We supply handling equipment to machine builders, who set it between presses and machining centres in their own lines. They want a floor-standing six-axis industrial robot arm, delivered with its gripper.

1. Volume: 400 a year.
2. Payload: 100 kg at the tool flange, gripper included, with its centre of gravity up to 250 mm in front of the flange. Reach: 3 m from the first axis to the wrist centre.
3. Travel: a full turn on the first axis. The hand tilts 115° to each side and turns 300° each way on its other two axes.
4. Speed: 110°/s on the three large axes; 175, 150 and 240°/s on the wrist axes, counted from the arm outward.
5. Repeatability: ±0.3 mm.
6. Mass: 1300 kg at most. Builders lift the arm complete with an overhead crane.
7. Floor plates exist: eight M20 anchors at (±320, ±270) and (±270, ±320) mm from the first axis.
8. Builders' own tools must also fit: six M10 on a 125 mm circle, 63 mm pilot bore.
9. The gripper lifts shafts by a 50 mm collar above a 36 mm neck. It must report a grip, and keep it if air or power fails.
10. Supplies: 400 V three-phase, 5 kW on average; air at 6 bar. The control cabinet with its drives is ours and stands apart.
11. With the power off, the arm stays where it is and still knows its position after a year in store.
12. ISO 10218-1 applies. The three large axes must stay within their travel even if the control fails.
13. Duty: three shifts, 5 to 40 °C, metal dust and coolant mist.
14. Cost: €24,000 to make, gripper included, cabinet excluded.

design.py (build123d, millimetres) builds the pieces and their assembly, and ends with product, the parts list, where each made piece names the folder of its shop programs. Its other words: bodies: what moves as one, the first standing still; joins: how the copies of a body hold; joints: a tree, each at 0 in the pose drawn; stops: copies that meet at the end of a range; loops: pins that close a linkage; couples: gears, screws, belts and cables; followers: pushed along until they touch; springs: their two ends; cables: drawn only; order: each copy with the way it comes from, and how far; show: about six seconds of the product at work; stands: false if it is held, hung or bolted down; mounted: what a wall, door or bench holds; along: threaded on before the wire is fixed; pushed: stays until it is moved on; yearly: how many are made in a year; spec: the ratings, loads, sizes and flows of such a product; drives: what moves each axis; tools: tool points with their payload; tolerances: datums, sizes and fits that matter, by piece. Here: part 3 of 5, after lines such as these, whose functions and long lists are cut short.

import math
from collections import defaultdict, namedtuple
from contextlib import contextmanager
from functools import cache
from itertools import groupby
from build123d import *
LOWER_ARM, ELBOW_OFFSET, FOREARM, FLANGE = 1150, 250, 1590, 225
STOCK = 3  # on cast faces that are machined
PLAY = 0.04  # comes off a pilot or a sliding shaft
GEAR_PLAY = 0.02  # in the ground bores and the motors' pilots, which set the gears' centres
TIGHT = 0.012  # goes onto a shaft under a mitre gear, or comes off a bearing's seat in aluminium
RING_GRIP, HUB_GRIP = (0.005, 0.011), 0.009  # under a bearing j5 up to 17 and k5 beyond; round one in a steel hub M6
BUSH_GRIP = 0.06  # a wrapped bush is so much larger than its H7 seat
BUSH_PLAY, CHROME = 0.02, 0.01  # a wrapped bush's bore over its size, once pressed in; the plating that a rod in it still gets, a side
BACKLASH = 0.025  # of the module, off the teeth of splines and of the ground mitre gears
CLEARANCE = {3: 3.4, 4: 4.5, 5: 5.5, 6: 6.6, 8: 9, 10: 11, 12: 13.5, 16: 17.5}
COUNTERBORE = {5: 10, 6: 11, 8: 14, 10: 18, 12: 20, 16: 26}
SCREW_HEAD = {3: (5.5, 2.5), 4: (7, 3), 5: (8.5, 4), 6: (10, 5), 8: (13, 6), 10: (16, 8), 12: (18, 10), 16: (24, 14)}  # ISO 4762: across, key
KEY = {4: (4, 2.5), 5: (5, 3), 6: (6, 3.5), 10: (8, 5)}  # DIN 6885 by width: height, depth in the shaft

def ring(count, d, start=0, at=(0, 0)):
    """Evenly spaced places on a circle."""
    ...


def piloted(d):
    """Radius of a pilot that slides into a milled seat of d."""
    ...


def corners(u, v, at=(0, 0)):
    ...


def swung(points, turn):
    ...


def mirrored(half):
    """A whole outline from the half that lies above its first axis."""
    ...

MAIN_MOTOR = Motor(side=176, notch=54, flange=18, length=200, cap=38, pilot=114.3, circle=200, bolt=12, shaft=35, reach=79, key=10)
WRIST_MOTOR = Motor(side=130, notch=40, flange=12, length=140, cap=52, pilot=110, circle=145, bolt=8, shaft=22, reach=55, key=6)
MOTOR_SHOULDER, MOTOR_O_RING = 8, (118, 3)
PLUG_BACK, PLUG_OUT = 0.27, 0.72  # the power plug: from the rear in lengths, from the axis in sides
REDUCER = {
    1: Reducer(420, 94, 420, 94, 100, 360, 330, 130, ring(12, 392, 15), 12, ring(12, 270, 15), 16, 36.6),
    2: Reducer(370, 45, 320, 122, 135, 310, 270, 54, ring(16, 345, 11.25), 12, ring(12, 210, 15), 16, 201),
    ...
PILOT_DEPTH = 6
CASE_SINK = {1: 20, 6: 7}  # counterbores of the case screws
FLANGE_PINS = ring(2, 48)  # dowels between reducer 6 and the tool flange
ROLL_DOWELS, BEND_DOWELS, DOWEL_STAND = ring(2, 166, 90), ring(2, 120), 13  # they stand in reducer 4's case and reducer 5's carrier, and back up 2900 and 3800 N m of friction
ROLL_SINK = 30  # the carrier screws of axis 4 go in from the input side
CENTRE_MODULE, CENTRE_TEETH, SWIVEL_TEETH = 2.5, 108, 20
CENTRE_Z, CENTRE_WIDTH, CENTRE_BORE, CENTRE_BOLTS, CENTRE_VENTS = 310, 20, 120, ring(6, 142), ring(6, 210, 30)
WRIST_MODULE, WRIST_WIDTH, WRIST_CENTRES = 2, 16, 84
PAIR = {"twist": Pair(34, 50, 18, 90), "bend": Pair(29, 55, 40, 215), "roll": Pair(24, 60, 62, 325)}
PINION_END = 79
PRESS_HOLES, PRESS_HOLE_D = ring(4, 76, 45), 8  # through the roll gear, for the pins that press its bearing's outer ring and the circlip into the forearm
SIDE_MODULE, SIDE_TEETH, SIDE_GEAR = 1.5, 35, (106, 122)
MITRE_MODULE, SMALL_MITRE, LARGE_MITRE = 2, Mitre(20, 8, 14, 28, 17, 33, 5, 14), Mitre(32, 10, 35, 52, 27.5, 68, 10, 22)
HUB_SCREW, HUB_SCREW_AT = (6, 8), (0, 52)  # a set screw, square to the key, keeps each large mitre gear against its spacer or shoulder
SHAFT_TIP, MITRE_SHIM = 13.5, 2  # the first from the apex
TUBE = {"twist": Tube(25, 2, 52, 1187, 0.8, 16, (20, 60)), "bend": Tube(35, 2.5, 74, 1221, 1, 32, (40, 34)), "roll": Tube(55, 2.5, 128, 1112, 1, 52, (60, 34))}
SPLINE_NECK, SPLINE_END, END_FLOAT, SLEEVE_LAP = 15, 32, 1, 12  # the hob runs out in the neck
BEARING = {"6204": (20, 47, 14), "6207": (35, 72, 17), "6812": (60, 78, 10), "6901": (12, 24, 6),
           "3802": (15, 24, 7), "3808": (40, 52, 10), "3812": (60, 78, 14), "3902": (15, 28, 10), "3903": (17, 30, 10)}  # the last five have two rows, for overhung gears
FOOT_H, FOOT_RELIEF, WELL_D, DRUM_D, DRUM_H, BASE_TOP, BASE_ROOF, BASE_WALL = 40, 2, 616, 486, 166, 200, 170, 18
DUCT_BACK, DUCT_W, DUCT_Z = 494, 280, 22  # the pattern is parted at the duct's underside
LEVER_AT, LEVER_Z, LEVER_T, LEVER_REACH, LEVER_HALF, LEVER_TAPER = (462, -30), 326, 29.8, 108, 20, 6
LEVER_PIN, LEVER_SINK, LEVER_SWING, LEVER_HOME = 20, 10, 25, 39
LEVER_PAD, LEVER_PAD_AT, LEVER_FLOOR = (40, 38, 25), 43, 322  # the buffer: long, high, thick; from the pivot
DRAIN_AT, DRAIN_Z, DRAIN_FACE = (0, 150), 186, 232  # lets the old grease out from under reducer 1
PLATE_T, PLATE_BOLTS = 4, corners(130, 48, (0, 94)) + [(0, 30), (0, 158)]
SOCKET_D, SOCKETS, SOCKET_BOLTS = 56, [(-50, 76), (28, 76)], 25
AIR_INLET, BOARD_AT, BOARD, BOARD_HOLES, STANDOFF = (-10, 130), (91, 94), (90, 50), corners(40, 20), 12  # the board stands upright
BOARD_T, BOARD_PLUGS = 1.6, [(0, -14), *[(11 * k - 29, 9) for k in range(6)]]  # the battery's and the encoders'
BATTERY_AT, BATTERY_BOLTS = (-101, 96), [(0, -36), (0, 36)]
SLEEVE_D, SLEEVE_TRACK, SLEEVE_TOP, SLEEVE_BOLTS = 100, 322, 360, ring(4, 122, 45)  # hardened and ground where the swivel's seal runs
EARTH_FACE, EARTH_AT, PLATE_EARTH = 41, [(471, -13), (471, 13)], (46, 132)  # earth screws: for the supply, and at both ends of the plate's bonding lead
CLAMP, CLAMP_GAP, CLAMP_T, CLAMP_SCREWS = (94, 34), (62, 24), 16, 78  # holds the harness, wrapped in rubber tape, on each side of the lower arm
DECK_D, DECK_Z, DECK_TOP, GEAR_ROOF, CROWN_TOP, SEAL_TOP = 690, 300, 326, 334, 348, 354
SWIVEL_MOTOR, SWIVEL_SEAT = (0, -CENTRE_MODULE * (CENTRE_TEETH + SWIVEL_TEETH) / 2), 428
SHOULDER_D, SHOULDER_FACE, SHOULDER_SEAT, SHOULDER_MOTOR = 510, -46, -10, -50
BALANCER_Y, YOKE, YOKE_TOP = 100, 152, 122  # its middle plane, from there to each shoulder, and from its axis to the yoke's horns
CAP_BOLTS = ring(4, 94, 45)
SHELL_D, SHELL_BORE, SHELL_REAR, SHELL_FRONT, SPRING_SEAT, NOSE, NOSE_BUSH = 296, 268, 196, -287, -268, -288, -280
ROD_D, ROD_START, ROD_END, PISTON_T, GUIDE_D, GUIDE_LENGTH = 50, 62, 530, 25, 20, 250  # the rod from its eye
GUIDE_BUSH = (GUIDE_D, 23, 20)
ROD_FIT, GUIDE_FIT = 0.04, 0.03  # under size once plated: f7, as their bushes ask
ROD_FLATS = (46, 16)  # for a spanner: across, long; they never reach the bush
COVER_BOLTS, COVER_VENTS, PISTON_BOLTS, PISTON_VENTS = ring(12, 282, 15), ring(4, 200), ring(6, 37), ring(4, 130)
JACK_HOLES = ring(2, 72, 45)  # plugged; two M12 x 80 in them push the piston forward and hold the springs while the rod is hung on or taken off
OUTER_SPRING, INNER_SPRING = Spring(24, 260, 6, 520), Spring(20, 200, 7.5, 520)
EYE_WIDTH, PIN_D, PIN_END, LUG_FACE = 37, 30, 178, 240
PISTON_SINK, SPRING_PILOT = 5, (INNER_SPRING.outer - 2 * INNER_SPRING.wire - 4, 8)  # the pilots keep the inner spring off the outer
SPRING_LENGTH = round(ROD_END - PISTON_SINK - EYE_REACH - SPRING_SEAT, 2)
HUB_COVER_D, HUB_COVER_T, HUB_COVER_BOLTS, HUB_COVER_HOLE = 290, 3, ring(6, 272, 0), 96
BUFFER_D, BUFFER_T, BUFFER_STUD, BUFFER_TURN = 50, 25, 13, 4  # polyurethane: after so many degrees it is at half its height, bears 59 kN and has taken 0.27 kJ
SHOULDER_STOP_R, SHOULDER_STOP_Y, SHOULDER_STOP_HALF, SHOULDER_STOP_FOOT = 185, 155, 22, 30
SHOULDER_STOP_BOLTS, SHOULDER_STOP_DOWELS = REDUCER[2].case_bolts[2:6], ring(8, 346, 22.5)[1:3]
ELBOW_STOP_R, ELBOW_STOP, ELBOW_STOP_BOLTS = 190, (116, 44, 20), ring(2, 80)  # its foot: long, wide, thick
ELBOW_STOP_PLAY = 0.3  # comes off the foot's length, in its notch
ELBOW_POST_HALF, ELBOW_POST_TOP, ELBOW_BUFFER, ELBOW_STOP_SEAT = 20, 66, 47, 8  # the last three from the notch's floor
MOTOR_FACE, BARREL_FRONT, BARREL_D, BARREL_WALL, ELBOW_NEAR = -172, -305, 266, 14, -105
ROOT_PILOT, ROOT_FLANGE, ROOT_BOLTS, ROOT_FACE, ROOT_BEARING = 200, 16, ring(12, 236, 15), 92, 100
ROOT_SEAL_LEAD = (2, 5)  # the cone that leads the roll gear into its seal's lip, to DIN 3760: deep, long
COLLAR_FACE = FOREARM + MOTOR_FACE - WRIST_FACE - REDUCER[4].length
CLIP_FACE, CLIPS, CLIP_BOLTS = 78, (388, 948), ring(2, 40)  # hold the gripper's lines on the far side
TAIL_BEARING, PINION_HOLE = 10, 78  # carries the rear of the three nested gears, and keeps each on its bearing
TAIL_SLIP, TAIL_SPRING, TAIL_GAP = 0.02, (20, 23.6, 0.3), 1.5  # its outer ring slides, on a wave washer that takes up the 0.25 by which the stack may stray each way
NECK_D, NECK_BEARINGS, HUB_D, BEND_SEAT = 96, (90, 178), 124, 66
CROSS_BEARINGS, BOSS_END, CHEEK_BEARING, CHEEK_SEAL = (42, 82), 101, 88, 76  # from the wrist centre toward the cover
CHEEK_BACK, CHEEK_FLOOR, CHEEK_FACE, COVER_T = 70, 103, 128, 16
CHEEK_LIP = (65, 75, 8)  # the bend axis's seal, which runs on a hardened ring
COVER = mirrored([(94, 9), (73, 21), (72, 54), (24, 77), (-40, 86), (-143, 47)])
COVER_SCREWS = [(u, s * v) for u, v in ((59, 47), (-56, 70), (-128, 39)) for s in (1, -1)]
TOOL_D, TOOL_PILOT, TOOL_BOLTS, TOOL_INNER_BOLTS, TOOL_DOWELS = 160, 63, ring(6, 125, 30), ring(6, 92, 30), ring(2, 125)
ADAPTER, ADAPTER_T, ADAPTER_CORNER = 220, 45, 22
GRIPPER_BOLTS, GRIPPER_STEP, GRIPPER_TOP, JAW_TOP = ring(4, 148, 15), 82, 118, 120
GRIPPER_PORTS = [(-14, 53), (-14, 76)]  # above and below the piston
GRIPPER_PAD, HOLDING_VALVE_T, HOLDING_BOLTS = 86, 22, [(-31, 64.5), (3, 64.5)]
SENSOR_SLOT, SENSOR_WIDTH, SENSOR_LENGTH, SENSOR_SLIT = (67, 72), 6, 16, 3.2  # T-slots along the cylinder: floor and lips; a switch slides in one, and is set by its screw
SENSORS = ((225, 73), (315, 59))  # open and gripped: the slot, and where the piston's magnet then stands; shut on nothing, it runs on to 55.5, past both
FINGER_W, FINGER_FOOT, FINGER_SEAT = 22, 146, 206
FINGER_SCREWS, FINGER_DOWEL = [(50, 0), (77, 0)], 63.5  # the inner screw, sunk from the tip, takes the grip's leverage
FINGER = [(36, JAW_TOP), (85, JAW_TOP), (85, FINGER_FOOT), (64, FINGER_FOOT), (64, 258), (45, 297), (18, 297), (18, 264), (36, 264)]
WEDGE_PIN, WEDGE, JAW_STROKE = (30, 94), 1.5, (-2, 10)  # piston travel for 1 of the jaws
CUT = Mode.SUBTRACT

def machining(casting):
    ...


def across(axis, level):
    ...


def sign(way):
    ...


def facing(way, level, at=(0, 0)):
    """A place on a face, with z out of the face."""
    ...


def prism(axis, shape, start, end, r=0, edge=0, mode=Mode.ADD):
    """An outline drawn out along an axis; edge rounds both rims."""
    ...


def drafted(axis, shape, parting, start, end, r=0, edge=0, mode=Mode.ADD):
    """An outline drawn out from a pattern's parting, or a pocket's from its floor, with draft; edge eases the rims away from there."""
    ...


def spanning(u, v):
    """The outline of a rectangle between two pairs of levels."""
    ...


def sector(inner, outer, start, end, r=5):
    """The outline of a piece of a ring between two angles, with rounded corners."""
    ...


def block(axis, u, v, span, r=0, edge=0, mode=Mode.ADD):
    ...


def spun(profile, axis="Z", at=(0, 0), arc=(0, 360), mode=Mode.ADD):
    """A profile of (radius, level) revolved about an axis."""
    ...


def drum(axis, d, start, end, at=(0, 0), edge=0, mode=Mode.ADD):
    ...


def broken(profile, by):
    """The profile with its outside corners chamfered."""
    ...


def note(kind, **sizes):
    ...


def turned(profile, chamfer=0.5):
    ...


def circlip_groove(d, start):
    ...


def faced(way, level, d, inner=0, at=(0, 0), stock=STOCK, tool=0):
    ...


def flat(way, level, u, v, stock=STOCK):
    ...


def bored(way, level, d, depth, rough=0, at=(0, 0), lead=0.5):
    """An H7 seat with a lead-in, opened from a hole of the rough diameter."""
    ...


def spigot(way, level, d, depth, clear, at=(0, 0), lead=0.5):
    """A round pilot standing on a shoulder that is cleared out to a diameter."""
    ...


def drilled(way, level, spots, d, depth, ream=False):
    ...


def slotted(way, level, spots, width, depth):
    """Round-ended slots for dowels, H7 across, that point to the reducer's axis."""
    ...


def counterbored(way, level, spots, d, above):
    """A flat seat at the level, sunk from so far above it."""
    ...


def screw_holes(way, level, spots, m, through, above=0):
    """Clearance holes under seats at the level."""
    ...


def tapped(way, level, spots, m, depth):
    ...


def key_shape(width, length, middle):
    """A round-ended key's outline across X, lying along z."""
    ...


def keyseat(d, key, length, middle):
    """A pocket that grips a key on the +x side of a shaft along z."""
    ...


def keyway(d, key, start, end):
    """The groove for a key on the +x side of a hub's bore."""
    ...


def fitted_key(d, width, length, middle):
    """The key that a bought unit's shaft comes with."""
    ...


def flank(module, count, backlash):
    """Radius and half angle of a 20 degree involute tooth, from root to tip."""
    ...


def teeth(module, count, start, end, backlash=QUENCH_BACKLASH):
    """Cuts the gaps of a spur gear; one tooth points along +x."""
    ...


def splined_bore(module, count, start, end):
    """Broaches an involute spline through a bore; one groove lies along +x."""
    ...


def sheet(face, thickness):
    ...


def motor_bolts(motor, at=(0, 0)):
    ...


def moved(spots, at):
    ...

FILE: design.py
@cache
def side_cover_casting():
    crown = -CHEEK_FACE - COVER_T
    with BuildPart() as p:
        drafted("Y", COVER, -CHEEK_FACE + STOCK, crown - 1, -CHEEK_FACE + STOCK, r=7)
        prism("X", mirrored([(-100, 100), (crown + 11, 100), (crown, 52)]), -150, 100, r=2, mode=Mode.INTERSECT)
        prism("Z", [(10, crown, 0), (100, crown + 10, 0), (100, crown - 5, 0), (10, crown - 5, 0)], -100, 100, mode=CUT)
        for at, turn in zip(COVER_SCREWS, (45, -45, 100, -100, 135, -135)):
            with BuildSketch(mode=Mode.PRIVATE) as scallop:
                with Locations(at):
                    SlotCenterPoint((20 * math.cos(math.radians(turn)), 20 * math.sin(math.radians(turn))), (0, 0), 21)
            drafted("Y", scallop.sketch.face(), -CHEEK_FACE - 6.5, crown - 2, -CHEEK_FACE - 6.5, mode=CUT)
        for z in (-26, -8, 10):
            drafted("Y", corners(7, 7, (-38, z)), crown + 3, crown - 5, crown + 3, r=2, edge=1)  # pads of the direction mark
    return p.part


def make_side_cover():
    seat = -CHEEK_FACE - 5
    with BuildPart() as p:
        add(side_cover_casting())
        flat("+Y", -CHEEK_FACE, (-144, 95), (-87, 87))
        screw_holes("-Y", seat, COVER_SCREWS, 6, 5, above=2)
    return p.part

# ================================================================ turned, milled, sawn and laser-cut pieces
def make_cable_sleeve():
    r = piloted(SLEEVE_D)
    with BuildPart() as p:
        turned([(45, BASE_ROOF - 8), (69, BASE_ROOF - 8), (69, BASE_ROOF), (r, BASE_ROOF), (r, BASE_TOP + 2), (r - 0.5, BASE_TOP + 4), (r - 0.5, SLEEVE_TRACK - 2), (r, SLEEVE_TRACK),
                (r, SLEEVE_TOP - 6), (r - 2, SLEEVE_TOP), (45, SLEEVE_TOP)], 1)
        screw_holes("-Z", BASE_ROOF - 8, SLEEVE_BOLTS, 6, 8)
    return p.part


def make_seal_track():
    """Is warmed and shrunk onto the wrist housing's spigot; z from the wrist centre toward the cover"""
    bore, r, end = (BEARING["6812"][0] - TIGHT) / 2, CHEEK_LIP[0] / 2, CHEEK_BEARING - 1
    with BuildPart() as p:
        turned([(bore, CHEEK_BACK), (r, CHEEK_BACK), (r, end - 2.5), (r - 1, end), (bore, end)], 0.4)
    return p.part


def seat_for(bore):
    """Radius of the ground shaft that a bearing or a mitre gear is pressed onto."""
    return (bore + RING_GRIP[bore > 17]) / 2


def under(bearing):
    return seat_for(BEARING[bearing][0])


def around(bearing):
    """Radius of the seat of a bearing in a turning hub."""
    return (BEARING[bearing][1] - HUB_GRIP) / 2


def tip(module, count):
    return module * (count + 2) / 2


def make_centre_gear():
    r = tip(CENTRE_MODULE, CENTRE_TEETH)
    with BuildPart() as p:
        turned([(CENTRE_BORE / 2, 0), (r, 0), (r, CENTRE_WIDTH), (CENTRE_BORE / 2, CENTRE_WIDTH)])
        screw_holes("+Z", CENTRE_WIDTH - 9, CENTRE_BOLTS, 8, CENTRE_WIDTH - 9, above=9)
        drilled("+Z", CENTRE_WIDTH, CENTRE_VENTS, 8.5, CENTRE_WIDTH + 1)
        teeth(CENTRE_MODULE, CENTRE_TEETH, 0, CENTRE_WIDTH)
    return p.part


SOCKET_SEAT = MAIN_MOTOR.reach + 13  # where the screw of a main motor's gear bears


def make_swivel_pinion():
    r, bore, end = tip(CENTRE_MODULE, SWIVEL_TEETH), (MAIN_MOTOR.shaft + GEAR_PLAY) / 2, SWIVEL_SEAT - CENTRE_Z + 1
    start = end - CENTRE_WIDTH - 2
    with BuildPart() as p:
        turned([(bore, MOTOR_SHOULDER), (26, MOTOR_SHOULDER), (26, 70), (21.5, 78), (21.5, start), (r, start), (r, end), (7.5, end), (7.5, SOCKET_SEAT), (4.5, SOCKET_SEAT),
                (4.5, MAIN_MOTOR.reach + 1), (bore, MAIN_MOTOR.reach + 1)])
        keyway(MAIN_MOTOR.shaft, MAIN_MOTOR.key, MOTOR_SHOULDER, 58)
        teeth(CENTRE_MODULE, SWIVEL_TEETH, start, end)
    return p.part


def wrist_pinion(name):
    pair, bore = PAIR[name], (WRIST_MOTOR.shaft + GEAR_PLAY) / 2
    r, start, end = tip(WRIST_MODULE, pair.pinion), pair.z - 1, pair.z + WRIST_WIDTH + 1
    beyond = [(18, end), (18, PINION_END)] if end < PINION_END else []
    turned([(bore, MOTOR_SHOULDER), (18, MOTOR_SHOULDER), (18, start), (r, start), (r, end), *beyond, (bore, PINION_END)])
    keyway(WRIST_MOTOR.shaft, WRIST_MOTOR.key, MOTOR_SHOULDER, PINION_END)
    teeth(WRIST_MODULE, pair.pinion, start, end)


def make_roll_pinion():
    with BuildPart() as p:
        wrist_pinion("roll")
    return p.part


def make_bend_pinion():
    with BuildPart() as p:
        wrist_pinion("bend")
    return p.part


def make_twist_pinion():
    with BuildPart() as p:
        wrist_pinion("twist")
    return p.part


def make_pinion_washer():
    with BuildPart() as p:
        turned([(4.5, 0), (17, 0), (17, 4), (4.5, 4)])
    return p.part


def stub(name, shoulder, way=1):
    """The outline of a splined shaft end, from its shoulder out."""
    tube = TUBE[name]
    neck, r = tube.module * (tube.teeth / 2 - 1.25) - 0.2, tip(tube.module, tube.teeth)
    return [(radius, shoulder + way * z) for radius, z in ((neck, 0), (neck, SPLINE_NECK), (r, SPLINE_NECK + 3), (r, SPLINE_END - 1.5), (r - 1, SPLINE_END))]


def spline(name, shoulder, way=1):
    teeth(TUBE[name].module, TUBE[name].teeth, *sorted((shoulder + way * SPLINE_NECK, shoulder + way * SPLINE_END)), BACKLASH)


def wrist_gear(name, hub, inside):
    pair, start = PAIR[name], TUBE[name].start
    r, seat = tip(WRIST_MODULE, pair.gear), hub[-1][0]
    end = [(seat, start - ROOT_SEAL_LEAD[1]), (seat - ROOT_SEAL_LEAD[0], start)] if name == "roll" else [(seat, start)]
    turned([(r, pair.z), (r, pair.z + WRIST_WIDTH), *hub, *end, *stub(name, start), (inside[0][0], start + SPLINE_END), *inside])
    teeth(WRIST_MODULE, pair.gear, pair.z, pair.z + WRIST_WIDTH)
    spline(name, start)


def make_roll_gear():
    z, deep = PAIR["roll"].z, BEARING["3808"][2]
    with BuildPart() as p:
        wrist_gear("roll", [(32, z + WRIST_WIDTH), (32, ROOT_BEARING), (under("3812"), ROOT_BEARING)], [(22, z + deep), (around("3808"), z + deep), (around("3808"), z)])
        drilled("-Z", z, PRESS_HOLES, PRESS_HOLE_D, WRIST_WIDTH + 1)
    return p.part


def make_bend_gear():
    z, seat, deep = PAIR["bend"].z, PAIR["roll"].z, BEARING["3903"][2]
    with BuildPart() as p:
        wrist_gear("bend", [(21.8, z + WRIST_WIDTH), (21.8, seat), (under("3808"), seat)], [(11.5, z + deep), (around("3903"), z + deep), (around("3903"), z)])
    return p.part


def make_twist_gear():
    z, seat, tail = PAIR["twist"].z, PAIR["bend"].z, TAIL_BEARING + BEARING["6901"][2]
    with BuildPart() as p:
        wrist_gear("twist", [(10.5, z + WRIST_WIDTH), (10.5, seat), (under("3903"), seat)], [(0, TAIL_BEARING), (under("6901"), TAIL_BEARING), (under("6901"), tail), (7.5, tail), (7.5, z)])
    return p.part


def drive_tube(name):
    tube = TUBE[name]
    start, end = tube.start + END_FLOAT + tube.sleeve[1], tube.end - END_FLOAT - tube.sleeve[1]
    note("sawn", d=tube.d, wall=tube.wall, start=start, end=end)
    with BuildSketch(Plane.XY.offset(start), mode=Mode.PRIVATE) as section:
        Circle(tube.d / 2)
        Circle(tube.d / 2 - tube.wall, mode=CUT)
    extrude(section.sketch, amount=end - start)


def make_roll_tube():
    with BuildPart() as p:
        drive_tube("roll")
    return p.part


def make_bend_tube():
    with BuildPart() as p:
        drive_tube("bend")
    return p.part


def make_twist_tube():
    with BuildPart() as p:
        drive_tube("twist")
    return p.part


def splined_sleeve(name):
    """z from its mouth. The two large ones take their tube in a socket, the small one is a plug in its tube"""
    tube, splined = TUBE[name], SPLINE_END + 2
    r, seat, bore, mouth = tube.sleeve[0] / 2, tube.sleeve[1], tube.module * (tube.teeth - 1) / 2, tip(tube.module, tube.teeth) + 0.4
    end, socket, plug = seat + SLEEVE_LAP, tube.d / 2 + 0.15, tube.d / 2 - tube.wall - 0.15
    joint = [(r, end), (socket, end), (socket, seat)] if r > socket else [(r, seat - 4), (tube.d / 2, seat - 4), (tube.d / 2, seat), (plug, seat), (plug, end), (8, end), (8, splined)]
    turned([(bore, mouth - bore), (mouth, 0), (r, 0), *joint, (bore, splined)], 0.3)
    splined_bore(tube.module, tube.teeth, 0, splined)


def make_roll_sleeve():
    with BuildPart() as p:
        splined_sleeve("roll")
    return p.part


def make_bend_sleeve():
    with BuildPart() as p:
        splined_sleeve("bend")
    return p.part


def make_twist_sleeve():
    with BuildPart() as p:
        splined_sleeve("twist")
    return p.part


def tube_front(name):
    """From the wrist centre to the shoulder at a drive shaft's front end."""
    return FOREARM + MOTOR_FACE - TUBE[name].end


BEND_SHAFT = (SMALL_MITRE.back + MITRE_SHIM, tube_front("bend") + SPLINE_END)  # from the wrist centre
SMALL_KEY_AT, LARGE_KEY_AT, SIDE_KEY_AT = 25, 57, sum(SIDE_GEAR) / 2


def hub_keyseat(g, middle):
    keyseat(g.bore, g.key, g.key_length, middle)


def make_bend_shaft():
    (front, rear), collar, step, seat = BEND_SHAFT, (NECK_BEARINGS[0] + BEARING["6207"][2], NECK_BEARINGS[1]), tube_front("bend"), under("6207")
    near, far, nose = front + BEARING["3902"][2], rear - BEARING["3802"][2], around("3902")
    with BuildPart() as p:
        turned([(nose, front), (seat, front), (seat, collar[0]), (20, collar[0]), (20, collar[1]), (seat, collar[1]), (seat, step), *stub("bend", step),
                (around("3802"), rear), (around("3802"), far), (10, far), (10, near), (nose, near)])
        hub_keyseat(LARGE_MITRE, LARGE_KEY_AT)
        spline("bend", step)
    return p.part


def make_twist_shaft():
    (front, rear), step, seat, end = BEND_SHAFT, tube_front("twist"), under("3802"), seat_for(SMALL_MITRE.bore)
    near, far = front + BEARING["3902"][2], rear - BEARING["3802"][2]
    with BuildPart() as p:
        turned([(0, SHAFT_TIP), (end, SHAFT_TIP), (end, front), (seat, front), (seat, near), (9, near), (9, far), (seat, far), (seat, step), *stub("twist", step), (0, step + SPLINE_END)])
        circlip_groove(SMALL_MITRE.bore, SMALL_MITRE.front - 1.1)
        hub_keyseat(SMALL_MITRE, SMALL_KEY_AT)
        spline("twist", step)
    return p.part


def make_mitre_spacer():
    """Passes the twist shaft's mitre thrust to its front bearing; it is ground to the thickness that sets the mesh"""
    with BuildPart() as p:
        with BuildSketch(mode=Mode.PRIVATE) as flat_ring:
            Circle(9.4)
            Circle(SMALL_MITRE.bore / 2 + 0.1, mode=CUT)
        sheet(flat_ring.sketch.face(), MITRE_SHIM)
    return p.part


def make_bend_spacer():
    """Passes the bend shaft's mitre thrust to its front bearing; it is turned to the length that sets the mesh"""
    bore, start, end = (LARGE_MITRE.bore + 0.1) / 2, LARGE_MITRE.back, NECK_BEARINGS[0]
    with BuildPart() as p:
        turned([(bore, start), (22, start), (22, end), (bore, end)], 0.2)
    return p.part


def make_cross_shaft():
    collar, seat, end = (CROSS_BEARINGS[0] + BEARING["6204"][2], CROSS_BEARINGS[1]), under("6204"), seat_for(SMALL_MITRE.bore)
    with BuildPart() as p:
        turned([(0, SHAFT_TIP), (end, SHAFT_TIP), (end, SMALL_MITRE.back), (seat, SMALL_MITRE.back), (seat, collar[0]), (12.5, collar[0]), (12.5, collar[1]), (seat, collar[1]), (seat, SIDE_GEAR[0]),
                (end, SIDE_GEAR[0]), (end, SIDE_GEAR[1] + 4), (0, SIDE_GEAR[1] + 4)])
        for start in (SIDE_GEAR[1], SMALL_MITRE.front - 1.1):
            circlip_groove(SMALL_MITRE.bore, start)
        for middle in (SMALL_KEY_AT, SIDE_KEY_AT):
            hub_keyseat(SMALL_MITRE, middle)
    return p.part


def side_gear(bore):
    """bore: the profile of its inside, from the cover's side."""
    r, (start, end) = tip(SIDE_MODULE, SIDE_TEETH), SIDE_GEAR
    turned([(r, start), (r, end), *bore])
    teeth(SIDE_MODULE, SIDE_TEETH, start, end)


def make_side_gear():
    with BuildPart() as p:
        side_gear([(seat_for(SMALL_MITRE.bore) + GEAR_PLAY / 2, z) for z in reversed(SIDE_GEAR)])
        keyway(SMALL_MITRE.bore, SMALL_MITRE.key, *SIDE_GEAR)
    return p.part


def make_idler_gear():
    (start, end), seat, deep = SIDE_GEAR, around("6901"), BEARING["6901"][2]
    with BuildPart() as p:
        side_gear([(seat, end), (seat, end - deep), (10.5, end - deep), (10.5, start + deep), (seat, start + deep), (seat, start)])
    return p.part


def make_idler_pin():
    foot, seat = 6.02, under("6901")  # the foot is u6 in its reamed hole
    with BuildPart() as p:
        turned([(0, CHEEK_FLOOR - 22), (foot, CHEEK_FLOOR - 22), (foot, CHEEK_FLOOR), (7.5, CHEEK_FLOOR), (7.5, SIDE_GEAR[0]), (seat, SIDE_GEAR[0]), (seat, CHEEK_FACE - 1), (0, CHEEK_FACE - 1)])
        circlip_groove(BEARING["6901"][0], SIDE_GEAR[1])
    return p.part


def make_tool_flange():
    unit, back, r = REDUCER[6], -20, TOOL_D / 2 - 0.01
    with BuildPart() as p:
        turned([(0, back + 2), ((unit.carrier + PLAY) / 2, back + 2), ((unit.carrier + PLAY) / 2, back), (r, back), (r, 0), (TOOL_PILOT / 2, 0), (TOOL_PILOT / 2, -8), (0, -8)])
        tapped("+Z", 0, TOOL_BOLTS, 10, 24)
        tapped("+Z", 0, TOOL_INNER_BOLTS, 10, 24)
        drilled("+Z", 0, TOOL_DOWELS, 10, 12, ream=True)
        slotted("+Z", -8, FLANGE_PINS, 8, 11)
        screw_holes("+Z", -9, unit.out_bolts, unit.out_m, 9, above=9)
    return p.part


def milled(shape, start, end):
    """A flat piece contoured from a block."""
    note("contour", points=shape, start=start, end=end)
    prism("Z", shape, start, end)


def make_gripper_plate():
    a, b = ADAPTER / 2, ADAPTER / 2 - ADAPTER_CORNER
    with BuildPart() as p:
        milled([(a, b), (b, a), (-b, a), (-a, b), (-a, -b), (-b, -a), (b, -a), (a, -b)], -6, ADAPTER_T)
        spigot("-Z", -6, TOOL_PILOT - PLAY, 6, 310)
        drilled("-Z", 0, TOOL_DOWELS[:1], 10, 14, ream=True)
        bored("+Z", ADAPTER_T, 80, 5)
        screw_holes("+Z", 18, TOOL_BOLTS, 10, 18, above=ADAPTER_T - 18)
        tapped("+Z", ADAPTER_T, GRIPPER_BOLTS, 8, 20)
    return p.part


def make_finger():
    """Lies flat: x outward, y toward the tip, whose hook carries the work by a collar."""
    with BuildPart() as p:
        milled([(*c, r) for c, r in zip(FINGER, (0, 0, 0, 5.5, 12, 3, 2, 4, 5.5))], -FINGER_W / 2, FINGER_W / 2)
        for level, at in ((252, (60, 0)), (FINGER_SEAT, FINGER_SCREWS[0])):  # the first leaves no feather edge on the slope
            counterbored("+Y", level, [at], COUNTERBORE[8], FINGER[5][1] + 2 - level)
        screw_holes("-Y", JAW_TOP, FINGER_SCREWS, 8, FINGER_SEAT - JAW_TOP)
        drilled("-Y", JAW_TOP, [(FINGER_DOWEL, 0)], 8, 14, ream=True)
    return p.part


def make_harness_clamp():
    """Lies flat: its feet stand on y = 0."""
    (width, height), (gap, room) = CLAMP, CLAMP_GAP
    half = [(gap / 2, room, 5.5), (gap / 2, 0, 1), (width / 2, 0, 1), (width / 2, height, 1)]
    with BuildPart() as p:
        milled(half + [(-x, y, r) for x, y, r in reversed(half)], -CLAMP_T / 2, CLAMP_T / 2)
        screw_holes("+Y", height, ring(2, CLAMP_SCREWS), 6, height)
    return p.part


def make_stop_lever():
    """Lies flat, its pivot at the origin and its nose along -x."""
    taper = math.radians(LEVER_TAPER)
    with BuildPart() as p:
        milled(mirrored([(x, LEVER_HALF / math.cos(taper) + x * math.tan(taper), r) for x, r in ((22, 18), (-LEVER_REACH, 5))]), 0, LEVER_T)
        drilled("+Z", LEVER_T, [(0, 0)], LEVER_PIN, LEVER_T + 2, ream=True)
    return p.part


def buffer_holes(half, at):
    for way in ("+X", "-X"):
        tapped(way, sign(way) * half, [at], 10, BUFFER_STUD + 2)


SHOULDER_BUFFER = (SHOULDER_STOP_R, SHOULDER_STOP_Y - SHOULDER_SEAT - REDUCER[2].flange)


@cache
def shoulder_stop_casting():
    """Its foot stands on z = 0, round the shoulder's axis"""
    inner, half, top, foot = REDUCER[2].body / 2 + 2, SHOULDER_STOP_HALF + STOCK, SHOULDER_BUFFER[1] + BUFFER_D / 2, SHOULDER_STOP_FOOT + STOCK
    with BuildPart() as p:
        drafted("Z", sector(inner, 212, 50, 130), -STOCK, -STOCK, top)
        side = [(62, -STOCK), (60, foot + 2, 8), (half + 1, top - BUFFER_D - 12, 20), (half - 0.5, top, 4)]
        prism("Y", side + [(-x, z, *r) for x, z, *r in reversed(side)], 100, 220, mode=Mode.INTERSECT)
        drafted("Z", sector(inner + 0.5, 194, 50, 130), -STOCK, -STOCK, foot, edge=3)
        for s in (1, -1):
            drafted("Z", spanning(sorted((s * 28, s * 70)), (140, 181)), foot + 1, foot + 1, top + 1, r=3, mode=CUT)  # room over a screw's seat
    return p.part


def make_shoulder_stop():
    with BuildPart() as p, machining(shoulder_stop_casting()):
        flat("-Z", 0, (-126, 126), (122, 213))
        slotted("-Z", 0, SHOULDER_STOP_DOWELS, 12, 20)
        screw_holes("+Z", SHOULDER_STOP_FOOT, SHOULDER_STOP_BOLTS, 12, SHOULDER_STOP_FOOT, above=60)
        for way in ("+X", "-X"):
            faced(way, sign(way) * SHOULDER_STOP_HALF, 76, at=SHOULDER_BUFFER, stock=STOCK + 2)
        buffer_holes(SHOULDER_STOP_HALF, SHOULDER_BUFFER)
    return p.part


def make_elbow_stop():
    """A post on a foot, which stands on z = 0"""
    length, width, height = ELBOW_STOP
    with BuildPart() as p:
        milled([(*at, 3) for at in corners(ELBOW_POST_HALF, width / 2)], height, ELBOW_POST_TOP)
        milled([(*at, 3) for at in corners((length - ELBOW_STOP_PLAY) / 2, width / 2)], 0, height)
        screw_holes("+Z", ELBOW_STOP_SEAT, ELBOW_STOP_BOLTS, 12, ELBOW_STOP_SEAT, above=height - ELBOW_STOP_SEAT)
        buffer_holes(ELBOW_POST_HALF, (0, ELBOW_BUFFER))
    return p.part


def make_trunnion_cap():
    with BuildPart() as p:
        turned([(0, 0), (55, 0), (55, 12), (40, 12), (40, 24), (0, 24)], 1)
        screw_holes("+Z", 5.5, CAP_BOLTS, 6, 5.5, above=6.5)
    return p.part


def make_balancer_cover():
    r, pilot, z = SHELL_D / 2, SHELL_BORE / 2 - 1.5, SHELL_REAR
    with BuildPart() as p:
        turned([(5.5, z), (GUIDE_D / 2, z), (GUIDE_D / 2, z - 6), (pilot, z - 6), (pilot, z), (r, z), (r, z + 12), (5.5, z + 12)])
        screw_holes("+Z", z + 6, COVER_BOLTS, 6, 6, above=6)
        drilled("+Z", z + 12, COVER_VENTS, 6, 20)
        tapped("+Z", z + 12, JACK_HOLES, 12, 22)
    return p.part


def make_balancer_guide():
    r = (GUIDE_D - GUIDE_FIT) / 2 - CHROME
    with BuildPart() as p:
        turned([(0, SHELL_REAR - GUIDE_LENGTH), (r, SHELL_REAR - GUIDE_LENGTH), (r, SHELL_REAR), (0, SHELL_REAR)], 1)
        tapped("+Z", SHELL_REAR, [(0, 0)], 10, 23)
    return p.part


def make_balancer_rod():
    """z from the eye's centre."""
    r, (flats, length) = (ROD_D - ROD_FIT) / 2 - CHROME, ROD_FLATS
    with BuildPart() as p:
        turned([(0, ROD_START), (r, ROD_START), (r, ROD_END), (11, ROD_END), (11, ROD_END - 232), (0, ROD_END - 238.6)], 1)
        tapped("-Z", ROD_START, [(0, 0)], 30, 54)
        tapped("+Z", ROD_END, PISTON_BOLTS, 6, 17)
        for way in ("+X", "-X"):
            flat(way, sign(way) * flats / 2, (-30, 30), (ROD_START + length - 50, ROD_START + length), (ROD_D - flats) / 2)
    return p.part


def make_balancer_piston():
    """z from the rod's end."""
    r, back, seat, bore = SHELL_BORE / 2 - 3, PISTON_T - PISTON_SINK, ROD_D / 2, (GUIDE_BUSH[1] + 0.01) / 2  # the bush's seat is H7
    pilot, crest = SPRING_PILOT[0] / 2, -PISTON_SINK - SPRING_PILOT[1]
    with BuildPart() as p:
        turned([(bore, 0), (seat, 0), (seat, crest), (pilot, crest), (pilot, -PISTON_SINK), (r, -PISTON_SINK), (r, 9), (45, back), (bore, back)])
        screw_holes("+Z", back - 8, PISTON_BOLTS, 6, back - 8, above=8)
        drilled("-Z", crest, PISTON_VENTS, 8.5, back - crest + 1)
    return p.part


def make_balancer_pin():
    head, r = BALANCER_Y - EYE_WIDTH / 2, (PIN_D - PLAY) / 2
    with BuildPart() as p:
        turned([(0, head - 7), (20, head - 7), (20, head), (r, head), (r, PIN_END), (0, PIN_END)], 1)
        tapped("+Z", PIN_END, [(0, 0)], 16, 26)
    return p.part


def coil(spring):
    drum("Z", spring.outer, 0, SPRING_LENGTH)
    drum("Z", spring.outer - 2 * spring.wire, 0, SPRING_LENGTH, mode=CUT)


def make_outer_spring():
    with BuildPart() as p:
        coil(OUTER_SPRING)
    return p.part


def make_inner_spring():
    with BuildPart() as p:
        coil(INNER_SPRING)
    return p.part


def hub_cover(hole):
    with BuildSketch(mode=Mode.PRIVATE) as blank:
        Circle(HUB_COVER_D / 2)
        Circle(hole / 2, mode=CUT)
        with Locations(*HUB_COVER_BOLTS):
            Circle(CLEARANCE[6] / 2, mode=CUT)
    sheet(blank.sketch.face(), HUB_COVER_T)


def make_hub_cover():
    with BuildPart() as p:
        hub_cover(HUB_COVER_HOLE)
    return p.part


def make_connector_plate():
    with BuildPart() as p:
        with BuildSketch(mode=Mode.PRIVATE) as blank:
            with Locations((0, (DUCT_Z + DRUM_H) / 2)):
                RectangleRounded(DUCT_W, DRUM_H - DUCT_Z, 5)
            for spots, d in ((PLATE_BOLTS, CLEARANCE[6]), (SOCKETS, SOCKET_D + 0.5), ([AIR_INLET], 20.5)):
                with Locations(*spots):
                    Circle(d / 2, mode=CUT)
        sheet(blank.sketch.face(), PLATE_T)
        tapped("+Z", PLATE_T, [at for middle in SOCKETS for at in corners(SOCKET_BOLTS, SOCKET_BOLTS, middle)] + moved(BATTERY_BOLTS, BATTERY_AT), 4, 6)
        tapped("+Z", PLATE_T, [PLATE_EARTH], 6, 7)
        drilled("+Z", PLATE_T, moved(swung(BOARD_HOLES, 90), BOARD_AT), 3.4, 5)
    return p.part


def make_battery_board():
    """Feeds the six encoders from the battery while the controller is off"""
    with BuildPart() as p:
        with BuildSketch():
            Rectangle(*BOARD)
            with Locations(*BOARD_HOLES):
                Circle(1.6, mode=CUT)
        extrude(amount=BOARD_T)
    return p.part


# ================================================================ bought units
def notched(half, notch, side):
    """A motor's square section with its corners hollowed for the screws."""
    corner = [(half, notch), (notch + side, notch), (notch, notch + side), (notch, half)]
    return [(x * c - y * s, x * s + y * c) for c, s in ((1, 0), (0, 1), (-1, 0), (0, -1)) for x, y in corner]


def stator_bore(m):
    return round(0.55 * m.side)


def brake_span(m):
    return -m.length + 12, -m.length + 12 + round(0.16 * m.length)


def motor_key(m):
    """Length and middle of the key in a motor's shaft."""
    return (42, 34) if m is MAIN_MOTOR else (36, 32)


def motor_housing(m):
    """The flange's face is z = 0, the shaft points along +z and the plug along -y."""
    half, cut, plug = m.side / 2, 0.07 * m.side, (0, -m.length * (1 - PLUG_BACK))
    with BuildPart() as p:
        prism("Z", notched(half, half - cut, cut / 2), -m.flange, 0)
        prism("Z", notched(half, m.notch, round(0.085 * m.side)), -m.length, -m.flange, r=1.5)
        drum("Z", m.pilot - GEAR_PLAY, -1, 5)
        block("Y", (-0.2 * m.side, 0.2 * m.side), (plug[1] - 0.17 * m.side, plug[1] + 0.17 * m.side), (-half - 0.06 * m.side, -half + 2), r=4)
        drum("Y", 0.28 * m.side, -half - 0.12 * m.side, -half, plug, edge=1.5)
        drum("Y", 0.21 * m.side, -PLUG_OUT * m.side, -half, plug, edge=2)
        for at in ring(4, 2 * math.hypot(m.notch, m.notch) + 0.06 * m.side, 45):  # ribs over the tie bolts
            drum("Z", 0.06 * m.side, 1 - m.length, -m.flange - 2 * m.bolt, at, edge=1)
        if m is MAIN_MOTOR:
            drum("Y", 28, half - 2, half + 3, plug, edge=1)  # boss for a lifting eye
        groove = MOTOR_O_RING[0] / 2
        spun([(groove - 0.4, -2.4), (groove + 3.6, -2.4), (groove + 3.6, 1), (groove - 0.4, 1)], mode=CUT)
        drum("Z", stator_bore(m), brake_span(m)[1] + 4, -m.flange - 10, mode=CUT)
        drum("Z", stator_bore(m), *brake_span(m), mode=CUT)
        drum("Z", m.shaft + 6, -m.length - 1, 6, mode=CUT)
        drilled("+Z", 0, motor_bolts(m), CLEARANCE[m.bolt], m.flange)
    return p.part


def motor_rotor(m):
    r, core, (back, front) = m.shaft / 2, stator_bore(m) / 2 - 1, brake_span(m)
    neck = r + 2.95
    with BuildPart() as p:
        spun([(0, -m.length - 14), (20, -m.length - 14), (20, -m.length - 12), (6, -m.length - 12), (6, -m.length + 1), (neck, -m.length + 1), (neck, back + 1), (core - 4, back + 1), (core - 4, back + 6),
              (neck, back + 6), (neck, front + 8), (core, front + 8), (core, -m.flange - 14), (neck, -m.flange - 14), (neck, MOTOR_SHOULDER), (r, MOTOR_SHOULDER), (r, m.reach - 1), (r - 1, m.reach), (0, m.reach)])
        fitted_key(m.shaft, m.key, *motor_key(m))
        tapped("+Z", m.reach, [(0, 0)], 8, 22)
    return p.part


def motor_brake(m):
    back, front = brake_span(m)
    with BuildPart() as p:
        spun([(m.shaft / 2 + 5, back + 6.3), (stator_bore(m) / 2, back + 6.3), (stator_bore(m) / 2, front), (m.shaft / 2 + 5, front)])
    return p.part


def motor_encoder(m):
    rear, end = -m.length, -m.length - m.cap
    with BuildPart() as p:
        if m is WRIST_MOTOR:
            drum("Z", 104, rear - 14, rear, edge=2)
        drum("Z", 70, end, rear, edge=3)
        block("Z", (-19, 19), (-58, 0), (end + 4, rear - 4), r=6, edge=1.5)
        drum("Y", 20, -74, -50, (0, end + 19), edge=2)
        drum("Z", 50, rear - 22, rear + 1, mode=CUT)
    return p.part


def reducer_race(u):
    """The faces between case and carrier, from the input side: two main bearings with the pin ring between."""
    r, step = u.carrier / 2, 0.018 * u.carrier
    return [(r, 0.25 * u.case), (r - step, 0.3 * u.case), (r - step, 0.55 * u.case), (r, 0.6 * u.case)]


def reducer_o_ring(u):
    return u.pilot + 2, 2 if u.od < 250 else 3

def reducer_case(n):
    u = REDUCER[n]
    inner, pilot = u.carrier / 2 + 0.05, piloted(u.pilot)
    shoulder = [(u.od / 2, u.flange), (u.body / 2, u.flange)] if u.body < u.od else []
    bore, cord = reducer_o_ring(u)
    with BuildPart() as p:
        spun(broken([(inner, -PILOT_DEPTH + 1), (pilot, -PILOT_DEPTH + 1), (pilot, 0), (u.od / 2, 0), *shoulder, (u.body / 2, u.case), (inner, u.case)], 1) + [(r + 0.05, z) for r, z in reversed(reducer_race(u))])
        spun([(bore / 2 - 0.15 * cord, -1), (bore / 2 + 1.2 * cord, -1), (bore / 2 + 1.2 * cord, 0.8 * cord), (bore / 2 - 0.15 * cord, 0.8 * cord)], mode=CUT)
        if n == 4:
            tapped("-Z", 0, u.case_bolts, u.case_m, 18)
            drilled("-Z", 0, ROLL_DOWELS, 10, 30 - DOWEL_STAND)
            spun([(u.od / 2 - 0.6, 17), (u.od / 2 + 1, 17), (u.od / 2 + 1, 18), (u.od / 2 - 0.6, 18)], mode=CUT)  # seam
        else:
            screw_holes("+Z", u.flange - CASE_SINK.get(n, 0), u.case_bolts, u.case_m, u.flange, above=CASE_SINK.get(n, 0))
        if n == 2:
            drilled("+Z", u.flange, SHOULDER_STOP_DOWELS, 12, 18)
    return p.part


def input_bearing(n, seat, play=0, mode=Mode.ADD):
    """Holds a reducer's input shaft in its carrier."""
    r = REDUCER[n].bore / 2
    spun([(r - 1, seat + 20 - play), (r + 4 + play, seat + 20 - play), (r + 4 + play, seat + 30 + play), (r - 1, seat + 30 + play)], mode=mode)


def reducer_carrier(n):
    u = REDUCER[n]
    r, pilot, bore = (u.carrier - PLAY) / 2, piloted(u.carrier), u.bore / 2 + 0.05
    output = [(r, u.case + 1), (80, u.case + 1), (80, u.length), (35.9, u.length), (35.9, u.length + 5), (bore, u.length + 5)] if n == 4 else [
        (r, u.case), (pilot, u.case + 0.5), (pilot, u.length - 1), (pilot - 1, u.length), (bore, u.length)]
    with BuildPart() as p:
        spun([(bore, 3), (r, 3), *[(a - PLAY / 2, z) for a, z in reducer_race(u)], *output])
        if n not in (2, 3):
            input_bearing(n, 0, 0.05, CUT)
        if n == 4:
            screw_holes("-Z", u.length - ROLL_SINK, u.out_bolts, u.out_m, ROLL_SINK, above=u.length - ROLL_SINK)
        else:
            tapped("+Z", u.length, u.out_bolts, u.out_m, out_thread(u))
        if n == 5:
            drilled("+Z", u.length, BEND_DOWELS, 10, 30 - DOWEL_STAND)
        if n == 6:
            drilled("+Z", u.length, FLANGE_PINS, 8, 12)
        if n == 1:
            drilled("+Z", u.length, [(DRAIN_AT[0], -DRAIN_AT[1])], 8.5, u.length)  # a way for the grease
    return p.part


def out_thread(u):
    return 2 * u.out_m


def socket_input(n, motor_face):
    """The input gear that comes with a main reducer, bored for the motor's shaft; z from the motor's flange."""
    m, r, end = MAIN_MOTOR, REDUCER[n].bore / 2, motor_face + REDUCER[n].length - 12
    with BuildPart() as p:
        spun([(m.shaft / 2 + 0.02, MOTOR_SHOULDER), (r, MOTOR_SHOULDER), (r, SOCKET_SEAT), (20, SOCKET_SEAT + 6), (20, end), (7.5, end), (7.5, SOCKET_SEAT), (4.5, SOCKET_SEAT), (4.5, m.reach + 1), (m.shaft / 2 + 0.02, m.reach + 1)])
        keyway(m.shaft, m.key, MOTOR_SHOULDER, 58)
    return p.part


def make_reducer_1_input():
    r, top, pilot = REDUCER[1].bore / 2, DECK_Z - CENTRE_Z, (CENTRE_BORE - GEAR_PLAY) / 2
    with BuildPart() as p:
        spun([(52, top - 8), (pilot, top - 8), (pilot, top), (80, top), (80, 2.5), (r, 2.5), (r, 85), (52, 85)])
        input_bearing(1, 0)
        tapped("-Z", top, CENTRE_BOLTS, 8, 14)
    return p.part


def make_reducer_4_input():
    r, shoulder = REDUCER[4].bore / 2, TUBE["roll"].end - COLLAR_FACE
    with BuildPart() as p:
        spun([(22, 60), (r, 60), (r, shoulder + 2), (r - 1, shoulder), *stub("roll", shoulder, -1), (22, shoulder - SPLINE_END)])
        input_bearing(4, 0)
        spline("roll", shoulder, -1)
    return p.part


def stub_input(n, mitre, seat, start, key_at):
    """A wrist reducer's input shaft, which carries a mitre gear; z from the gears' apex."""
    with BuildPart() as p:
        spun([(0, start), (seat_for(mitre.bore), start), (seat_for(mitre.bore), mitre.back), (REDUCER[n].bore / 2, mitre.back), (REDUCER[n].bore / 2, seat + REDUCER[n].length - 8), (0, seat + REDUCER[n].length - 8)])
        input_bearing(n, seat)
        fitted_key(mitre.bore, mitre.key, mitre.key_length, key_at)
        if mitre is SMALL_MITRE:
            circlip_groove(mitre.bore, mitre.front - 1.1)
    return p.part


def mitre_gear(g):
    """A stock straight mitre gear, its apex at the origin; the shop has no bevel generator."""
    lean, cone = math.sqrt(0.5), MITRE_MODULE * g.teeth / 2 * math.sqrt(2)
    side, toe = flank(MITRE_MODULE, g.teeth * math.sqrt(2), BACKLASH * MITRE_MODULE), 1 - g.face / cone

    def heel(r, a):
        up = r * math.cos(a) - cone
        return Vector((cone + up) * lean, r * math.sin(a), (cone - up) * lean)

    points = [heel(side[0][0] - 0.6, side[0][1])] + [heel(r, a) for r, a in side]
    points += [Vector(v.X, -v.Y, v.Z) for v in reversed(points)]
    root, bore = heel(side[0][0], 0), seat_for(g.bore) - TIGHT / 2
    with BuildPart() as p:
        spun([(bore, g.front), ((root.X + root.Z) * toe - g.front, g.front), (root.X * toe, root.Z * toe), (root.X, root.Z), (root.X - 2, root.Z + 2), (g.hub / 2, root.Z + 2), (g.hub / 2, g.back), (bore, g.back)])
        tooth = Solid.make_loft([Wire.make_polygon([v * f for v in points]) for f in (toe + 0.004, 0.998)], ruled=True)
        add([Rot(0, 0, 360 * k / g.teeth) * tooth for k in range(g.teeth)])
        keyway(g.bore, g.key, 0, g.back)
        if g is LARGE_MITRE:
            tapped("+Y", g.hub / 2, [HUB_SCREW_AT], HUB_SCREW[0], (g.hub - g.bore) / 2 + 1)
    return p.part


def bush(bore, outside, length):
    inner, outer = (bore + BUSH_PLAY) / 2, (outside + BUSH_GRIP) / 2
    with BuildPart() as p:
        spun(broken([(inner, 0), (outer, 0), (outer, length), (inner, length)], 0.4))
    return p.part


def bearing_ring(name, outer):
    bore, outside, width = BEARING[name]
    rim, height = (outside if outer else bore) / 2, (outside - bore) / 2
    race = [(bore / 2 + a * height + 0.04 * outer, b * width) for a, b in [(0.32, 0), (0.32, 0.2), (0.8, 0.38), (0.8, 0.62), (0.32, 0.8), (0.32, 1)]]  # the balls go with the inner ring
    with BuildPart() as p:
        spun(broken([(rim, width), (rim, 0), *race], 0.4))
    return p.part


def lip_seal(bore, outside, width):
    r, h = bore / 2, (outside - bore) / 2
    with BuildPart() as p:
        spun([(r + a * h, b * width) for a, b in [(0.93, 0), (1, 0.1), (1, 0.9), (0.93, 1), (0.76, 1), (0.72, 0.28), (0.32, 0.28), (0.36, 0.88), (0.23, 0.95), (0, 0.72), (0.18, 0.28), (0.2, 0)]])
    return p.part


def o_ring(bore, cord):
    with BuildPart() as p:
        Torus(bore / 2 + cord / 2, cord / 2)
    return p.part


def circlip(bore, outside, thickness):
    with BuildPart() as p:
        spun([(bore / 2, 0), (outside / 2, 0), (outside / 2, thickness), (bore / 2, thickness)], arc=(12, 348))
    return p.part


def parallel_key(width, length):
    """Lies along z, its underside at x = 0."""
    with BuildPart() as p:
        prism("X", key_shape(width, length, 0), 0, KEY[width][0])
    return p.part


def screw(m, length):
    head, key = SCREW_HEAD[m]
    with BuildPart() as p:
        spun([(0, -length), (m / 2 - 0.6, -length), (m / 2, 0.6 - length), (m / 2, 0), (head / 2, 0), (head / 2, 0.9 * m), (head / 2 - 0.1 * m, m), (0, m)])
        with BuildSketch(Plane.XY.offset(m)):
            RegularPolygon(key / 2, 6, major_radius=False)
        extrude(amount=-0.55 * m, mode=CUT)
    return p.part


def set_screw(m, length):
    with BuildPart() as p:
        spun([(0, -length), (m / 2 - 0.5, -length), (m / 2, 0.5 - length), (m / 2, 0), (0, 0)])
        with BuildSketch():
            RegularPolygon(m / 4, 6, major_radius=False)
        extrude(amount=-m / 2, mode=CUT)
    return p.part


def washer(bore, outside, thickness):
    with BuildPart() as p:
        spun([(bore / 2, 0), (outside / 2, 0), (outside / 2, thickness), (bore / 2, thickness)])
    return p.part


def make_wave_washer():
    """Three waves; it stands 3 high when free, and presses with 40 N in its gap."""
    bore, outside, thickness = TAIL_SPRING
    wave = (TAIL_GAP - thickness) / 2

    def rim(d):
        return Edge.make_spline([(x, y, wave + (wave + 0.1) * math.cos(3 * math.atan2(y, x))) for x, y in ring(36, d)], periodic=True)

    with BuildPart() as p:
        extrude(Face.make_surface_from_curves(rim(bore), rim(outside)), amount=thickness, dir=(0, 0, 1))
    return p.part


def dowel(d, length):
    with BuildPart() as p:
        spun(broken([(0, 0), (d / 2, 0), (d / 2, length), (0, length)], 0.6))
    return p.part


def make_rod_end_housing():
    """The eye's axis is y, its shank points along +z."""
    with BuildPart() as p:
        drum("Y", 73, -12.5, 12.5, edge=2)
        block("Z", (-15, 15), (-12, 12), (20, 44))
        drum("Z", 30, 42, 110)
        Sphere(25.45, mode=CUT)
    return p.part


def make_rod_end_ball():
    with BuildPart() as p:
        Sphere(25.4, rotation=(90, 0, 0))
        Box(60, EYE_WIDTH, 60, mode=Mode.INTERSECT)
        drum("Y", PIN_D, -20, 20, mode=CUT)
    return p.part


def hexagon(flats, height, bore):
    with BuildSketch(mode=Mode.PRIVATE) as section:
        RegularPolygon(flats / 2, 6, major_radius=False)
        Circle(bore / 2, mode=CUT)
    extrude(section.sketch, amount=height)


def make_rod_nut():
    with BuildPart() as p:
        hexagon(46, 15, 30)
    return p.part


JAW_TURNS = (45, 135, 225, 315)
JAW_SECTION = mirrored([(92, 16), (104, 16), (104, 12), (JAW_TOP, 12)])  # (z, across)
SENSOR_SEATS = [Rot(0, 0, turn) * facing("+X", SENSOR_SLOT[1], (0, z)) for turn, z in SENSORS]
SENSOR_SCREW = [(0, -5)]


def make_gripper_body():
    with BuildPart() as p:
        spun([(0, ADAPTER_T - 4), (39.98, ADAPTER_T - 4), (39.98, ADAPTER_T), (83, ADAPTER_T), (83, ADAPTER_T + 2.5), (85, ADAPTER_T + 2.5), (85, GRIPPER_STEP), (91, GRIPPER_STEP, 1), (91, GRIPPER_TOP, 2), (0, GRIPPER_TOP)])
        drum("Z", 120, 50, 80, mode=CUT)
        block("Y", (-38, 10), (ADAPTER_T + 3, GRIPPER_STEP - 1), (70, GRIPPER_PAD))
        drum("Z", 18.1, 79, 85, mode=CUT)
        drum("Z", 104, 84, 115, mode=CUT)
        with BuildPart(mode=Mode.PRIVATE) as way:
            prism("X", [(v + math.copysign(0.05, v), z + (0.05 if z > 95 else -0.05)) for z, v in JAW_SECTION], 32, 95)
            block("X", (-6, 6), (62, GRIPPER_STEP), (80, 90))  # recess
            for width, span in ((SENSOR_WIDTH + 0.2, SENSOR_SLOT), (SENSOR_SLIT, (SENSOR_SLOT[0], 90))):
                block("X", (-width / 2, width / 2), (ADAPTER_T - 1, GRIPPER_STEP), span)
        add([Rot(0, 0, turn) * way.part for turn in JAW_TURNS], mode=CUT)
        screw_holes("+Z", GRIPPER_TOP - 18, GRIPPER_BOLTS, 8, GRIPPER_TOP - 18 - ADAPTER_T, above=18)
        drilled("+Y", GRIPPER_PAD, GRIPPER_PORTS, 6.5, 40)
        tapped("+Y", GRIPPER_PAD, HOLDING_BOLTS, 4, 10)
        block("Y", (-36, 36), (93, 103), (-92, -84), r=2, mode=CUT)
        block("Y", (-6, 6), (95, GRIPPER_TOP + 8), (-92.5, -82), r=2, edge=0.5)  # holder for a proximity switch
        drilled("-Y", -92.5, [(0, 111)], 5, 6)
        drilled("-Y", -91, [(12, 87)], 4, 8)  # purge port
        drilled("-X", -85, [(-35, 56)], 8.5, 16)  # spare port
    return p.part


def make_holding_valve():
    """Sits on the gripper's ports; each check valve opens only under pressure in the other line."""
    with BuildPart() as p:
        block("Y", (-37, 9), (ADAPTER_T + 2, GRIPPER_STEP - 0.5), (GRIPPER_PAD, GRIPPER_PAD + HOLDING_VALVE_T), r=2)
        drilled("+Y", GRIPPER_PAD + HOLDING_VALVE_T, GRIPPER_PORTS, 6.5, HOLDING_VALVE_T)
        screw_holes("+Y", GRIPPER_PAD + HOLDING_VALVE_T, HOLDING_BOLTS, 4, HOLDING_VALVE_T)
    return p.part


def make_jaw_sensor():
    """Its back, which its screw presses under the slot's lips, is z = 0."""
    with BuildPart() as p:
        prism("Z", corners(SENSOR_WIDTH / 2, SENSOR_LENGTH / 2), -4.6, 0, r=1)
        drum("Z", 3, -5, 1, *SENSOR_SCREW, mode=CUT)
    return p.part


def make_hose_clip():
    with BuildPart() as p:
        block("Z", (-25, 25), (-6, 6), (0, 12), r=3)
        block("Y", (-13, 13), (-3, 7.5), (-7, 7), r=2, mode=CUT)
        screw_holes("+Z", 12, CLIP_BOLTS, 4, 12)
    return p.part


def make_buffer():
    with BuildPart() as p:
        spun([(0, -BUFFER_STUD), (4.4, -BUFFER_STUD), (5, 0.6 - BUFFER_STUD), (5, 0), (BUFFER_D / 2, 0), (BUFFER_D / 2 - 1, BUFFER_T, 5), (0, BUFFER_T)])
    return p.part


def make_lever_buffer():
    """Its back is y = 0, and it stands on z = 0."""
    length, height, thickness = LEVER_PAD
    with BuildPart() as p:
        block("Z", (-length / 2, length / 2), (-thickness, 0), (0, height), r=2)
    return p.part


def make_lever_pin():
    """Shoulder screw; its shoulder stands on z = 0."""
    r = piloted(LEVER_PIN)
    with BuildPart() as p:
        spun([(0, -22), (7, -22), (8, -21), (8, 0), (r, 0), (r, 40), (15, 40), (15, 53), (14, 54), (0, 54)])
        with BuildSketch(Plane.XY.offset(54)):
            RegularPolygon(5, 6, major_radius=False)
        extrude(amount=-8, mode=CUT)
    return p.part


def make_gripper_piston():
    r, z = WEDGE_PIN
    with BuildPart() as p:
        spun([(0, 53.5), (59.95, 53.5), (59.95, 63.5), (9, 63.5), (9, z + 4), (0, z + 4)])
        with BuildPart(mode=Mode.PRIVATE) as arm:
            block("Z", (5, r + 4), (4.5, 10.5), (z - 4, z + 4))
            drum("Y", 6, -4, 6, (r, z))
        add([Rot(0, 0, turn) * arm.part for turn in JAW_TURNS])
    return p.part


def make_gripper_jaw():
    r, z = WEDGE_PIN
    with BuildPart() as p:
        prism("X", [(v, level) for level, v in JAW_SECTION], 38, 91)
        block("Y", (13, 39), (85, 114.5), (-4, 4))
        with BuildSketch(across("Y", 5)):
            with Locations((r - sum(JAW_STROKE) / 2, z + WEDGE * sum(JAW_STROKE) / 2)):
                SlotCenterToCenter(math.hypot(1, WEDGE) * (JAW_STROKE[1] - JAW_STROKE[0]), 6.08, rotation=-math.degrees(math.atan(WEDGE)))
        extrude(amount=10, mode=CUT)
        tapped("+Z", JAW_TOP, FINGER_SCREWS, 8, 17)
        drilled("+Z", JAW_TOP, [(FINGER_DOWEL, 0)], 8, 12)
    return p.part


def make_socket():
    """Square-flange circular socket, shell 36, keyed; the panel's face is z = 0."""
    with BuildPart() as p:
        block("Z", (-32, 32), (-32, 32), (0, 4), r=5)
        drum("Z", SOCKET_D, -20, 24, edge=1)
        drum("Z", SOCKET_D - 8, 10, 25, mode=CUT)
        block("Z", (-2, 2), (20, 25), (10, 22))
        screw_holes("+Z", 4, corners(SOCKET_BOLTS, SOCKET_BOLTS), 4, 4)
    return p.part


def make_air_inlet():
    with BuildPart() as p:
        spun([(4, -22), (10, -22), (10, 0), (11, 0), (11, 16), (4, 16)])
        hexagon(24, 6, 20)
    return p.part


def make_inlet_nut():
    with BuildPart() as p:
        hexagon(24, 4, 20)
    return p.part
